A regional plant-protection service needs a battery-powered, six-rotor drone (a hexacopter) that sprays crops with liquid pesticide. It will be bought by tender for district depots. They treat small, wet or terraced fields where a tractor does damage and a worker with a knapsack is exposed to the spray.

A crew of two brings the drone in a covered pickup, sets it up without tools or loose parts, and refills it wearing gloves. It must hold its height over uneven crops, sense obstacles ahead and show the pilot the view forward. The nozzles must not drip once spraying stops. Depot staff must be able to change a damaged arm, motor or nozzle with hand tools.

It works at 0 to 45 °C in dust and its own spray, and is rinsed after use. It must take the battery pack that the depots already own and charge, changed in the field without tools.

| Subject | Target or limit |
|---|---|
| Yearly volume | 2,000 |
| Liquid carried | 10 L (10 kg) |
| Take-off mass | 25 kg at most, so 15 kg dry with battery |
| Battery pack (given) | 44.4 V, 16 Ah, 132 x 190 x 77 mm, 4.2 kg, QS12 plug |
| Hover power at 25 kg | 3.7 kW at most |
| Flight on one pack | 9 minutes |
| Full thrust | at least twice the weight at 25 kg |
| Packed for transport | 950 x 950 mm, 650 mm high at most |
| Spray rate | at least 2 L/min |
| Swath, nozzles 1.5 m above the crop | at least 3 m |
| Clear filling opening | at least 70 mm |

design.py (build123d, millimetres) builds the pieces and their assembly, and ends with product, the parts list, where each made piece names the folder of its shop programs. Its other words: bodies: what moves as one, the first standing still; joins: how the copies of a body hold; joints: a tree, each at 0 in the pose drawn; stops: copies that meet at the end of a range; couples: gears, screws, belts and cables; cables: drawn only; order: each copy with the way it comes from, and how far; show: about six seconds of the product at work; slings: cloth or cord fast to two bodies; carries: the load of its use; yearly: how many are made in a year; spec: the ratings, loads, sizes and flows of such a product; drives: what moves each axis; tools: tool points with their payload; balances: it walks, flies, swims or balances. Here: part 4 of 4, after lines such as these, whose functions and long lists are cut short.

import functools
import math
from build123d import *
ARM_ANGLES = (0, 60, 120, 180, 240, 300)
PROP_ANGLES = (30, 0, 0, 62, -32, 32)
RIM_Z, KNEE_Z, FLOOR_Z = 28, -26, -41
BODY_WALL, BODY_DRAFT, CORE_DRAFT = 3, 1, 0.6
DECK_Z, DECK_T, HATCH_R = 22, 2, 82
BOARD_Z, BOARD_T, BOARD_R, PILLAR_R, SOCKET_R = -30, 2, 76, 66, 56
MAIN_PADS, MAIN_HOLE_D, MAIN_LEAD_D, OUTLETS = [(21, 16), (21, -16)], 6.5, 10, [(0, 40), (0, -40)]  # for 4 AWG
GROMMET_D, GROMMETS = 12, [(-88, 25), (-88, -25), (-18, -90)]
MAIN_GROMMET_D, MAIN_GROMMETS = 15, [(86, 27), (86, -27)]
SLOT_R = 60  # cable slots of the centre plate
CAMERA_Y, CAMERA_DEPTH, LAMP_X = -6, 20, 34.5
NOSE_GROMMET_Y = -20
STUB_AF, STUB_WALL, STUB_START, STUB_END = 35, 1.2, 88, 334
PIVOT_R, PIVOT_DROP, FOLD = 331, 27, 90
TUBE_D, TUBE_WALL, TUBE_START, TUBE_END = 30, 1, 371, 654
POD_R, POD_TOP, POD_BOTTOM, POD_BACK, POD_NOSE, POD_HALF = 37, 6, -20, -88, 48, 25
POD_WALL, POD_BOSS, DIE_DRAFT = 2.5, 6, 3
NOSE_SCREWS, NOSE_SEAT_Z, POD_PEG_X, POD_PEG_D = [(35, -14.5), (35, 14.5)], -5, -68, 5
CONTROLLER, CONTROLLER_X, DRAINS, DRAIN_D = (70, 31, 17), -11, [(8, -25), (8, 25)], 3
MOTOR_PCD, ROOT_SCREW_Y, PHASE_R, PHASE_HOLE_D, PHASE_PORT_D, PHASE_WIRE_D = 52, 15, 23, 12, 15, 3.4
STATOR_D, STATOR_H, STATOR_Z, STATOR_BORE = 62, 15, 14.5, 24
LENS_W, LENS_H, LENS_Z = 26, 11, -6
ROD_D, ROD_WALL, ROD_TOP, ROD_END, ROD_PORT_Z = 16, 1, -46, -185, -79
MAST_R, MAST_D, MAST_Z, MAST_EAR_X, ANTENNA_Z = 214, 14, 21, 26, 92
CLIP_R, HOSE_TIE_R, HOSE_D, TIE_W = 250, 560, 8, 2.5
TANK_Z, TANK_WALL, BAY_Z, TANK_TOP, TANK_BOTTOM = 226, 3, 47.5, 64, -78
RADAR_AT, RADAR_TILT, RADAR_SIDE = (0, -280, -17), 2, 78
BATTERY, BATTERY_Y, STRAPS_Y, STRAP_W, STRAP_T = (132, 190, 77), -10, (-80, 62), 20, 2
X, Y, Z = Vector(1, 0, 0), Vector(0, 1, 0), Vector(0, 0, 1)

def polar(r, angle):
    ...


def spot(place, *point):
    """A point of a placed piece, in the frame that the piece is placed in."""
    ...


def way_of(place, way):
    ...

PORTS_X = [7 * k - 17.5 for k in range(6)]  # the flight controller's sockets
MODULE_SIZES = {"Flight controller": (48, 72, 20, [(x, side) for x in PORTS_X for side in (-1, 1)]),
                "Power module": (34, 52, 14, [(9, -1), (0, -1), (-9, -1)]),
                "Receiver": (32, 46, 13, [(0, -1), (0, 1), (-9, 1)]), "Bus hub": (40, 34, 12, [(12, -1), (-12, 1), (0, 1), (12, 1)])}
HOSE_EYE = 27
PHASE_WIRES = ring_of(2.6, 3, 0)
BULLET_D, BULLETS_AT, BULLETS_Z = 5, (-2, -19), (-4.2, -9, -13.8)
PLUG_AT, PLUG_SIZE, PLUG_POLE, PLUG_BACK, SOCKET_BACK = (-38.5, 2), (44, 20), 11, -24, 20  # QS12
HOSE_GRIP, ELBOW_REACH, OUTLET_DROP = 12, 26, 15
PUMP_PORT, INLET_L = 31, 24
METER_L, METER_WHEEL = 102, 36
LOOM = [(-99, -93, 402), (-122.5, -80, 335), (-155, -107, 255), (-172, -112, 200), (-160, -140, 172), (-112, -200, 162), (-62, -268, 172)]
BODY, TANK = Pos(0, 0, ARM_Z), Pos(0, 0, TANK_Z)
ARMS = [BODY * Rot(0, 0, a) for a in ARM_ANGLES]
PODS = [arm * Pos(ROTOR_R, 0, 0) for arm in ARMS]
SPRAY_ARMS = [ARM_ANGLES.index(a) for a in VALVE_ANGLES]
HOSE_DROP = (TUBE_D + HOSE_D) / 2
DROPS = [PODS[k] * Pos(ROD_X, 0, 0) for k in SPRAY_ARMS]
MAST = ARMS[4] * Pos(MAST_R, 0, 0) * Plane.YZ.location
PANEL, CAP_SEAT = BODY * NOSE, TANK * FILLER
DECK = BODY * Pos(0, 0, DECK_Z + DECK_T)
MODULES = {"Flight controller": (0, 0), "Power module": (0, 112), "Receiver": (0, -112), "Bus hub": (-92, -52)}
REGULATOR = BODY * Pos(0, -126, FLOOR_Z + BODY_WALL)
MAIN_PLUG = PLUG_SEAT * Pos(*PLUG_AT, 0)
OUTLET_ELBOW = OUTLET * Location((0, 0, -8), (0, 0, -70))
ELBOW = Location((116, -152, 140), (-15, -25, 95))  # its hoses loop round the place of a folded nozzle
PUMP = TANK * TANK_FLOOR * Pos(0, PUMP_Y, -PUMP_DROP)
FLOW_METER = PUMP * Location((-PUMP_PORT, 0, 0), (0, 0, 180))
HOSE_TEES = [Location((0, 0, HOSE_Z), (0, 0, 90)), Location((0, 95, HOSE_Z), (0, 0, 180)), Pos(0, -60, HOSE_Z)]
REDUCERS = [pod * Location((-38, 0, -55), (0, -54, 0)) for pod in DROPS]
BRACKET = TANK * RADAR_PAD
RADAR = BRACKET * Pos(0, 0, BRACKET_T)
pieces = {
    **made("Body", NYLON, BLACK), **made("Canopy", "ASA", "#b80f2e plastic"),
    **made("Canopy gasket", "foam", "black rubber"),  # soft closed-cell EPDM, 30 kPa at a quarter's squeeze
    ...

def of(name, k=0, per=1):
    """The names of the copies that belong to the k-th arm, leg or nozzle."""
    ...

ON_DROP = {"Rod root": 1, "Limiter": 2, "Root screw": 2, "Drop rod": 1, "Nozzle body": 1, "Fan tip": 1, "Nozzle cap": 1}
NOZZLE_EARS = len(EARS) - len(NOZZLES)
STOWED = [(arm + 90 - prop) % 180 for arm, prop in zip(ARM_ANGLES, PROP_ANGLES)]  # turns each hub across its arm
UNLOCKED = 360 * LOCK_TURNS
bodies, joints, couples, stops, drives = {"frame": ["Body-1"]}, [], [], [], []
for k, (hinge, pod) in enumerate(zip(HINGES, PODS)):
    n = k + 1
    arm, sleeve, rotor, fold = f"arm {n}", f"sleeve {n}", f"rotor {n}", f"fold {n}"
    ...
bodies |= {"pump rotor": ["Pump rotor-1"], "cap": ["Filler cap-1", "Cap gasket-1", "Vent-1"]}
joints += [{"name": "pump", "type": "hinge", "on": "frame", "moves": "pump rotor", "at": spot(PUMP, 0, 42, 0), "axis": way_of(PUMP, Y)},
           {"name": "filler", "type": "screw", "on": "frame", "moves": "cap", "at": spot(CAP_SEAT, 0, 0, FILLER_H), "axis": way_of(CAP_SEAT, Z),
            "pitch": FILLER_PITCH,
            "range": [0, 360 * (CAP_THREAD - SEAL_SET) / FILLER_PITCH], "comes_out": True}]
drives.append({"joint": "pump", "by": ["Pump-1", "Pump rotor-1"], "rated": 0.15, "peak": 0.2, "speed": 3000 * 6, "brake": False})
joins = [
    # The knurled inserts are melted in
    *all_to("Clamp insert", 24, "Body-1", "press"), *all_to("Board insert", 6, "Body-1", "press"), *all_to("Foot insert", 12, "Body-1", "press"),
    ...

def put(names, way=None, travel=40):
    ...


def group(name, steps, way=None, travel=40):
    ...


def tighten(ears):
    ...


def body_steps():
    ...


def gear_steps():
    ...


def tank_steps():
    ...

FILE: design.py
def arm_steps(k):
    out, across = way_of(ARMS[k], X), way_of(ARMS[k], Y)
    screws, outer, inner = of("Hinge screw", k, 6), of("Bearing outer ring", k, 2), of("Bearing inner ring", k, 2)
    # A tube anvil backs the upper bearing through the empty lower seat while the shaft goes in. The lower bearing follows,
    # pushed on both rings at once, with the base screwed to the nest and an anvil under the shaft's head
    motor = [put(of("Motor base", k)), put([outer[1], inner[1]], Z), put(of("Stator", k), Z), put(of("Rotor spacer", k), Z),
             *group(f"bell {k + 1}", [put(of("Bell", k)), put(of("Shaft", k), Z), put(of("Flux ring", k), -Z), put(of("Magnet set", k), -Z)], Z),
             put([outer[0], inner[0]], -Z), put(of("Shim", k), -Z), put(of("Shaft clip", k), -Z)]
    # The motor's leads and their plug go down through the pod's top, and are plugged in as that is lowered
    lid = [put(of("Pod top", k)), put(of("Phase bush", k), Z, 15), *group(f"motor {k + 1}", motor, Z), put(of("Motor screw", k, 4), -Z)]
    link = [put(of("Outer hinge", k)), put(of("Arm tube", k), out, 50), put(of("Tube pin", k), across),
            {"put": of("Lock ring", k), "in_place": "opened"},
            *[put(washer, across * side, 10) for washer, side in zip(of("Friction washer", k, 2), (-1, 1))]]
    steps = [put(of("Stub", k)),
             *[{"put": [strip], "path": [way * -1.5, out * 90]} for strip, way in zip(of("Screw strip", k, 3), (-across, across, Z))],
             put(of("Inner hinge", k), out, 90), put(screws[0:4:2], -across), put(screws[1:4:2], across), put(screws[4:], Z),
             *group(f"link {k + 1}", link, out, 60), put(of("Pivot bolt", k), across, 50), put(of("Pivot nut", k), -across),
             put(of("Lock sleeve", k), out, 310), put(of("Pod base", k), -Z), put(of("Speed controller", k), Z),
             {"put": of("Phase plug", k), "path": [out * 7, Z * 30]},
             *group(f"light {k + 1}", [put(of("Lens", k)), put(of("Light board", k), -out)], Z), put(of("Pod gasket", k), Z),
             *group(f"pod top {k + 1}", lid, Z), put(of("Nose screw", k, 2), -Z), put(of("Pod screw", k, 4), -Z)]
    if k in SPRAY_ARMS:
        drop = SPRAY_ARMS.index(k)
        steps += [put(of(name, drop, per), -Z, 60) for name, per in ON_DROP.items()]
        steps += tighten([NOZZLE_EARS + drop]) + [put(of("Hose clip", drop), -out, 180)]
    if k == 4:
        steps += [put("Mast foot-1", -out, 150), *tighten([NOZZLE_EARS - 1])]
    # Pushed in to its stop, the arm gets its retaining screw, and its own four clamp screws are tightened
    return group(f"arm {k + 1}", steps, out, 110) + [put(of("Retaining screw", k, 2)[1], Z)]


def from_above(*lots):
    return [put(names, Z, 80) for names in lots]


def clamp_steps():
    """The clamps, their screws left slack, and the depth stops: six closed sockets that carry an arm as soon as it is pushed in."""
    return from_above("Pump regulator-1", of("Root clamp", 0, 6), of("Post insert", 0, 6), "Deck ring-1", of("Clamp screw", 0, 24),
                      of("Retaining screw", 0, 12)[::2])


def inside_steps():
    """The antenna stands, and every lead is plugged in, before the canopy goes on."""
    return group("power board", [put("Power board-1"), put(of("Motor socket", 0, 6), Z)], Z, 80) + from_above(
        of("Pillar", 0, 6), of("Motor plug", 0, 6), "Mast-1", "Antenna seat-1", "Antenna-1", "Centre plate-1", of("Deck screw", 0, 6),
        [f"{name}-1" for name in MODULES], "Canopy gasket-1", "Canopy-1", of("Canopy screw", 0, 6))


def last_steps():
    hoses = [{"put": of("Hose tee", 0, 3), "path": [-Z * 20, Y * 400]}, put("Hose elbow-1", -Z, 60),
             *[put(of("Hose union", k), way_of(drop, Y), 80) for k, drop in enumerate(DROPS)],
             {"put": ["Spiral wrap-1"], "in_place": "wound"}, {"put": ["Cable tie-1", *of("Hose tie", 0, 4)], "in_place": "tied"}]
    propellers = [put(names, Z) for names in (
        of("Lower hub plate", 0, 6), of("Hub spacer", 0, 24) + of("Blade bush", 0, 12), of("Blade washer", 0, 12),
        of("CCW blade", 0, 6) + of("CW blade", 0, 6), of("Blade shim", 0, 12), of("Disc spring", 0, 12), of("Upper hub plate", 0, 6),
        of("Hub screw", 0, 24) + of("Blade bolt", 0, 12))]
    return hoses + propellers + [{"put": ["Battery-1"], "path": [Z * 12, Y * 320]}, {"put": of("Strap", 0, 2), "in_place": "threaded"},
                                 put("Battery plug-1", way_of(MAIN_PLUG, -Z), 12)]


order = body_steps() + gear_steps() + tank_steps() + clamp_steps() + [step for k in range(6) for step in arm_steps(k)] + inside_steps() + last_steps()


# ---------------------------------------------------------------- cables and hoses

def via(body, place, *points):
    """Stations of a run in a placed frame: (x, y, z), or (x, y, z, direction)."""
    return [(body, spot(place, *p[:3]), way_of(place, p[3]) if len(p) > 3 else None) for p in points]


def fixed(*points, place=Pos(0, 0, 0)):
    return via("frame", place, *points)


def run(d, finish, *parts):
    stations, through = sum(parts, []), []
    for k, (body, at, way) in enumerate(stations):
        chords = [b[1] - a[1] for a, b in zip(stations[max(k - 1, 0):k + 1], stations[max(k, 1):k + 2])]
        through.append([body, at, (sum((c.normalized() for c in chords), Vector()) if way is None else way).normalized()])
    return {"d": d, "finish": finish, "through": through}


def socket_of(name, x, side, leaving=False):
    """The station in a deck module's socket."""
    (_, length, height, _), (cx, cy) = MODULE_SIZES[name], MODULES[name]
    return fixed((cx + x, cy + side * (length / 2 - 2), height / 2, Y * (side if leaving else -side)), place=DECK)


def grommet(at, way, aside=0):
    x, y = at
    return fixed(*[(x, y + aside, FLOOR_Z + BODY_WALL / 2 + way * z, Z * way) for z in (-3, 3)], place=BODY)


COIL_R, COIL_PITCH, COIL_START = 10.5, 66, 145


def coil(phase):
    """Two open turns in the stub; they give 50 mm when the arm folds."""
    return [(COIL_START + COIL_PITCH * angle / 360, *polar(COIL_R, phase + angle), Vector(COIL_PITCH / math.tau, *polar(COIL_R, phase + angle + 90)))
            for angle in range(0, 721, 60)]


# Supply rails
#   44.4 V, 84 A in hover and 300 A peak: battery (400 A) > QS12 plug (the isolator; 250 A, 500 A peak) > a 4 AWG lead a pole > power board (310 A).
#   44.4 V, 50 A peak a motor: XT60 socket > two 12 AWG leads > 80 A speed controller > phase plug > three 14 AWG phase wires > stator.
#   5 V, 0.1 A a light: speed controller > twin lead > light board.
#   5 V, 3 A: 5 A fuse > XT30 outlet > power module > flight controller > antenna, flow meter.
#   12 V, 3 A: the same power module > bus hub > both radars, and receiver > camera and lamps.
#   12 V, 5 A: 5 A fuse > XT30 outlet > pump regulator > pump.
# Signals
#   Flight controller > a throttle lead to each speed controller and to the pump regulator.
#   Antenna > its GNSS port; flow meter > its pulse input; radars > bus hub > its CAN port; receiver > its radio port.
#   The motors have no encoders or brakes. There is no stop button: they are disarmed by radio,
#   and the transmitter's guarded switch then locks them off on the ground.
WIRE, RED_WIRE, HOSE = "black rubber", "red rubber", "#d9dfe2 plastic"
# Sockets of the flight controller, by place and side
THROTTLE_PORTS = [(5, 1), (4, 1), (2, 1), (1, 1), (2, -1), (4, -1)]
PORTS = {"flow": (0, 1), "power": (3, 1), "CAN": (0, -1), "GNSS": (1, -1), "radio": (3, -1), "pump": (5, -1)}


def port(place, side, leaving=False):
    return socket_of("Flight controller", PORTS_X[place], side, leaving)


cables = []
for k, (arm, pod) in enumerate(zip(ARMS, PODS)):
    body, inlet = f"arm {k + 1}", CONTROLLER_X - CONTROLLER[0] / 2
    for pole, finish in ((-1, RED_WIRE), (1, WIRE)):  # minus is at the XT60's bevelled end
        cables.append(run(4.5, finish, fixed((SOCKET_R, 3.6 * pole, -6, Z + X), (STUB_START, 6 * pole, -2), *coil(90 - 120 * pole),
                                             (STUB_END, 4 * pole, 4, X), place=arm),
                          via(body, arm, (TUBE_START, 4 * pole, 5, X)), via(body, pod, (POD_PEG_X, 5 * pole, -6, X), (inlet, 5 * pole, -7, X))))
    aside = [(42, 46, 34)] if k == 0 else [(-42, 46, 34)] if k == 3 else []
    cables.append(run(2, "grey rubber", port(*THROTTLE_PORTS[k], True), fixed(*aside, place=BODY),
                      fixed((SLOT_R, 0, DECK_Z + 1, -Z), (STUB_START, 0, 6, X), *coil(90), (STUB_END, 0, 9, X), place=arm),
                      via(body, arm, (TUBE_START, 0, 9, X)), via(body, pod, (inlet, 0, -3, X))))
    # The phase wires run round the controller's nose: 90 of lead, so that the pod's top lifts off for plugging
    cables += [run(PHASE_WIRE_D, WIRE, via(body, pod, (x, PHASE_R + y, STATOR_Z - 2, -Z), (x, PHASE_R + y, POD_TOP - POD_WALL, -Z),
                                           (14, 20.5, z - 2), (25.5, 13.5, z), (27, 0, z, -Y), (25.5, -13.5, z),
                                           (BULLETS_AT[0] + 10, BULLETS_AT[1], pin, -X)))
               for (x, y), z, pin in zip(PHASE_WIRES, (-3.8, -7.2, -10.6), BULLETS_Z)]
    cables += [run(1, finish, via(body, pod, (inlet + CONTROLLER[0], y, -1.5, X), (31, y, -2), (POD_NOSE - 5.7, y, LENS_Z, X)))
               for y, finish in ((-4, RED_WIRE), (4, WIRE))]
for side, finish, (x, y), entry in zip((1, -1), (RED_WIRE, WIRE), MAIN_PADS, MAIN_GROMMETS):
    lane, middle, span = -36 + PLUG_POLE * side, (Vector(entry) + Vector(x, y)) / 2, (Vector(entry) - Vector(x, y)) / 2
    arch = [tuple(middle + span * along + Z * (BOARD_Z + span.length * up)) for along, up in (polar(1, a) for a in (45, 90, 135))]
    cables += [
        run(MAIN_LEAD_D, finish, fixed((BATTERY[0] / 2, lane + 8, 322, X), (126, lane + 4, 308), (157, lane, 264),
                                       (177 + 6 * side, lane + 34, 228 + 2 * side, Y)),
            fixed((PLUG_POLE * side, 0, PLUG_BACK, Z), place=MAIN_PLUG)),
        run(MAIN_LEAD_D, WIRE, fixed((PLUG_POLE * side, 0, SOCKET_BACK, Z), place=MAIN_PLUG), grommet(entry, 1),
            fixed(*arch, (x, y, BOARD_Z + BOARD_T, -Z), place=BODY))]

ON_BOARD = BOARD_Z + BOARD_T
cables += [
    run(3, WIRE, fixed((*OUTLETS[0], ON_BOARD, Z), (24, 55.5, DECK_Z + 1, Z), (14, 70, 33), place=BODY), socket_of("Power module", 9, -1)),
    run(3, WIRE, socket_of("Power module", 0, -1, True), port(*PORTS["power"])),
    run(3, WIRE, socket_of("Power module", -9, -1, True), fixed((-24, 78, 32), (-64, 44, 34), (-84, 10, 34), place=BODY), socket_of("Bus hub", 0, 1)),
    run(2.5, WIRE, socket_of("Bus hub", 12, -1, True), fixed((-62, -80, 35), (-26, -74, 34), place=BODY), socket_of("Receiver", -9, 1)),
    run(2.5, WIRE, port(*PORTS["radio"], True), socket_of("Receiver", 0, 1)),
    run(2.5, WIRE, port(*PORTS["CAN"], True), fixed((-40, -42, 40), (-58, -12, 38), place=BODY), socket_of("Bus hub", 12, 1)),
    run(3, WIRE, fixed((*OUTLETS[1], ON_BOARD, Z), (-6, -62, -14), place=BODY), fixed((0, 15, 12, -Y), place=REGULATOR)),
    run(2, "grey rubber", port(*PORTS["pump"], True), fixed((36, -48.5, DECK_Z + 1, -Z), (24, -80, -16), place=BODY),
        fixed((14, 15, 12, -Y), place=REGULATOR)),
    run(2.5, WIRE, socket_of("Receiver", 0, -1, True), fixed((0, -148, 24, -Z), place=BODY),
        fixed((1.8, NOSE_GROMMET_Y, -5, Z), (1.8, NOSE_GROMMET_Y, 2, Z), (1.8, CAMERA_Y - 9.5, 9, Y + Z), place=PANEL)),
    *[run(1.6, WIRE, fixed((side * 9.5, CAMERA_Y + 5, 11), (side * (LAMP_X - 9), CAMERA_Y + 5, 11), place=PANEL)) for side in (-1, 1)],
    # Antenna: down the mast, under the body, and up through a grommet of its own, which its plug passes
    run(3, WIRE, fixed((8, ANTENNA_Z + 5, 27, Z - Y), (12, 75, 30), (13, 42, 6), (20, 19, -19), (22, -8, -22), place=MAST),
        fixed((-64, -160, -43), (-27, -108, -54), place=BODY), grommet(GROMMETS[2], 1),
        fixed((-22, -68, -8), (-24, -55.5, DECK_Z + 1, Z), place=BODY), port(*PORTS["GNSS"])),
    # Radars: one loom down the left front leg, under the spiral wrap
    run(4, WIRE, socket_of("Bus hub", -12, 1, True), fixed((-76, -10, 38), (-SLOT_R, -6, DECK_Z + 1, -Z), (-80, -22, -10), place=BODY),
        grommet(GROMMETS[1], -1), fixed((-90, -46, 402), (-92, -80, 406), LOOM[0])),
    run(8, WIRE, fixed(*[tuple(Edge.make_spline(LOOM) @ (n / 20)) for n in range(21)])),
    run(3.5, WIRE, fixed(LOOM[-1]), fixed((-RADAR_SIDE / 2, -20, 8, X), place=RADAR)),
    run(3.5, WIRE, fixed(LOOM[-1]), fixed((-46, -42, 26), (-24, -54, 36), (-10, -56, 23, -Z), place=BRACKET)),
    # Pump and flow meter: down the left side of the tank
    run(4, WIRE, fixed((-14, 15, 12, Y), place=REGULATOR), fixed((-30, -78, -18), (-68, -44, -16), (-74, 4, -16), place=BODY),
        grommet(GROMMETS[0], -1, -1.5), fixed((-106, 22, 368), (-142, 22, 285), (-165, 22, 222), (-146, 30, 184), (-52, 62, 143)),
        fixed((-8, 80, 20.5, X - Z), place=PUMP)),
    run(2.5, "grey rubber", port(*PORTS["flow"], True), fixed((-30, 42, 38), (-52, 22, 38), (-SLOT_R, 7, DECK_Z + 1, -Z), (-80, 24, -10), place=BODY),
        grommet(GROMMETS[0], -1, 2.2),
        fixed((-106, 27, 368), (-142, 27, 285), (-165, 27, 222), (-146, 24, 178), (-100, -6, 146)),
        fixed((METER_WHEEL, 0, 12, -Z), place=FLOW_METER)),
]

# Hoses: tank outlet > elbow > pump > flow meter > three tees > four arms > unions > nozzles
SEATED, TEE_SEAT = ELBOW_REACH - HOSE_GRIP, 21 - HOSE_GRIP
cables += [
    run(12, "#a99f98 plastic", fixed((SEATED, 0, -OUTLET_DROP, X), (ELBOW_REACH, 0, -OUTLET_DROP, X), place=OUTLET_ELBOW), fixed((44, -152, 108)),
        fixed((0, ELBOW_REACH, 0, -Y), (0, SEATED, 0, -Y), place=ELBOW)),
    run(12, "#a99f98 plastic", fixed((SEATED, 0, 0, X), (ELBOW_REACH, 0, 0, X), place=ELBOW),
        fixed((PUMP_PORT + INLET_L, 0, 0, -X), (PUMP_PORT + INLET_L - HOSE_GRIP, 0, 0, -X), place=PUMP)),
    run(HOSE_D, HOSE, fixed((METER_L - HOSE_GRIP, 0, 0, X), (METER_L, 0, 0, X), place=FLOW_METER),
        fixed((-170, -12, 150), (-168, -6, 224), (-140, 0, 292), (-104, 0, 385)),
        fixed((0, 21, 0, -Y), (0, TEE_SEAT, 0, -Y), place=HOSE_TEES[0])),
    *[run(HOSE_D, HOSE, fixed((side * TEE_SEAT, 0, 0, X * side), (side * 21, 0, 0, X * side), place=HOSE_TEES[0]),
          fixed((0, 21, 0, -Y), (0, TEE_SEAT, 0, -Y), place=tee))
      for side, tee in zip((1, -1), HOSE_TEES[1:])],
]
for k, drop, union, tee, side in zip(SPRAY_ARMS, DROPS, REDUCERS, (1, 1, 2, 2), (-1, 1, -1, 1)):
    body = f"arm {k + 1}"
    cables += [
        run(HOSE_D, HOSE, fixed((side * TEE_SEAT, 0, 0, X * side), (side * 21, 0, 0, X * side), place=HOSE_TEES[tee]),
            fixed((150, 0, FLOOR_Z - 6, X), (CLIP_R, 0, -HOSE_EYE, X), (PIVOT_R, -30 * side, -PIVOT_DROP), place=ARMS[k]),
            via(body, ARMS[k], (430, -16 * side, -26), (HOSE_TIE_R, 0, -HOSE_DROP, X)), via(body, union, (0, 0, 21, -Z), (0, 0, TEE_SEAT, -Z))),
        run(6, "#c9c2b8 plastic", via(body, union, (0, 0, -8, -Z), (0, 0, -20, -Z)),
            via(body, drop, (-ROD_D / 2 + 0.5, 0, ROD_PORT_Z, X - Z), (1, 0, ROD_PORT_Z - 22, -Z), (0, 0, ROD_END - HOSE_GRIP, -Z)))]


# ---------------------------------------------------------------- product

def spinning(turns, stowed=False):
    """Neighbouring rotors turn opposite ways."""
    return {f"rotor {k + 1}": 360 * turns * (-1) ** k + stowed * STOWED[k] for k in range(6)}


def every(joint, value):
    return {joint.format(n): value for n in range(1, 7)}


FULL_THRUST = 90  # newtons a rotor
product = {
    "name": "Six-rotor 10 L crop-spraying drone",
    "yearly": 2000,
    "pieces": pieces, "bodies": bodies, "joins": joins, "joints": joints, "couples": couples, "stops": stops, "drives": drives,
    "cables": cables, "order": order,
    "slings": [["Tether-1", "frame", "cap"]],
    "tools": [{"on": "Tank-1", "at": [0, -20, TANK_Z], "payload_kg": 10}],
    "balances": True,
    "carries": [{"on": ["Tank-1"], "newtons": 100}],
    "show": [{"move": {**spinning(5, True), "pump": 1800}, "seconds": 3.5, "steady": True},
             {"move": {**every("sleeve {}.turn", UNLOCKED),
                       **{f"blade {k + 1}{side}": 90 * way * (1 if (ARM_ANGLES[k] + 90 - PROP_ANGLES[k]) % 360 < 180 else -1)
                                                         for k in range(6) for side, way in (("a", 1), ("b", -1))}}, "seconds": 1},
             {"move": every("fold {}", FOLD), "seconds": 1.5}],
    "spec": {"size": [None, None, 570], "grams": 15000, "volts": 44.4, "watts": 3700, "run_hours": 0.15,  # 25 kg at take-off, less 10 kg of liquid
             "loads": [{"on": "Pod top-1", "newtons": FULL_THRUST, "way": [0, 0, 1], "at": spot(PODS[0], 0, 0, POD_TOP)}],
             "flows": [{"of": "water", "bar": 0, "in": spot(CAP_SEAT, 0, 0, 20), "out": spot(OUTLET_ELBOW, ELBOW_REACH - 3, 0, -OUTLET_DROP),
                        "bore": 6}]},
}
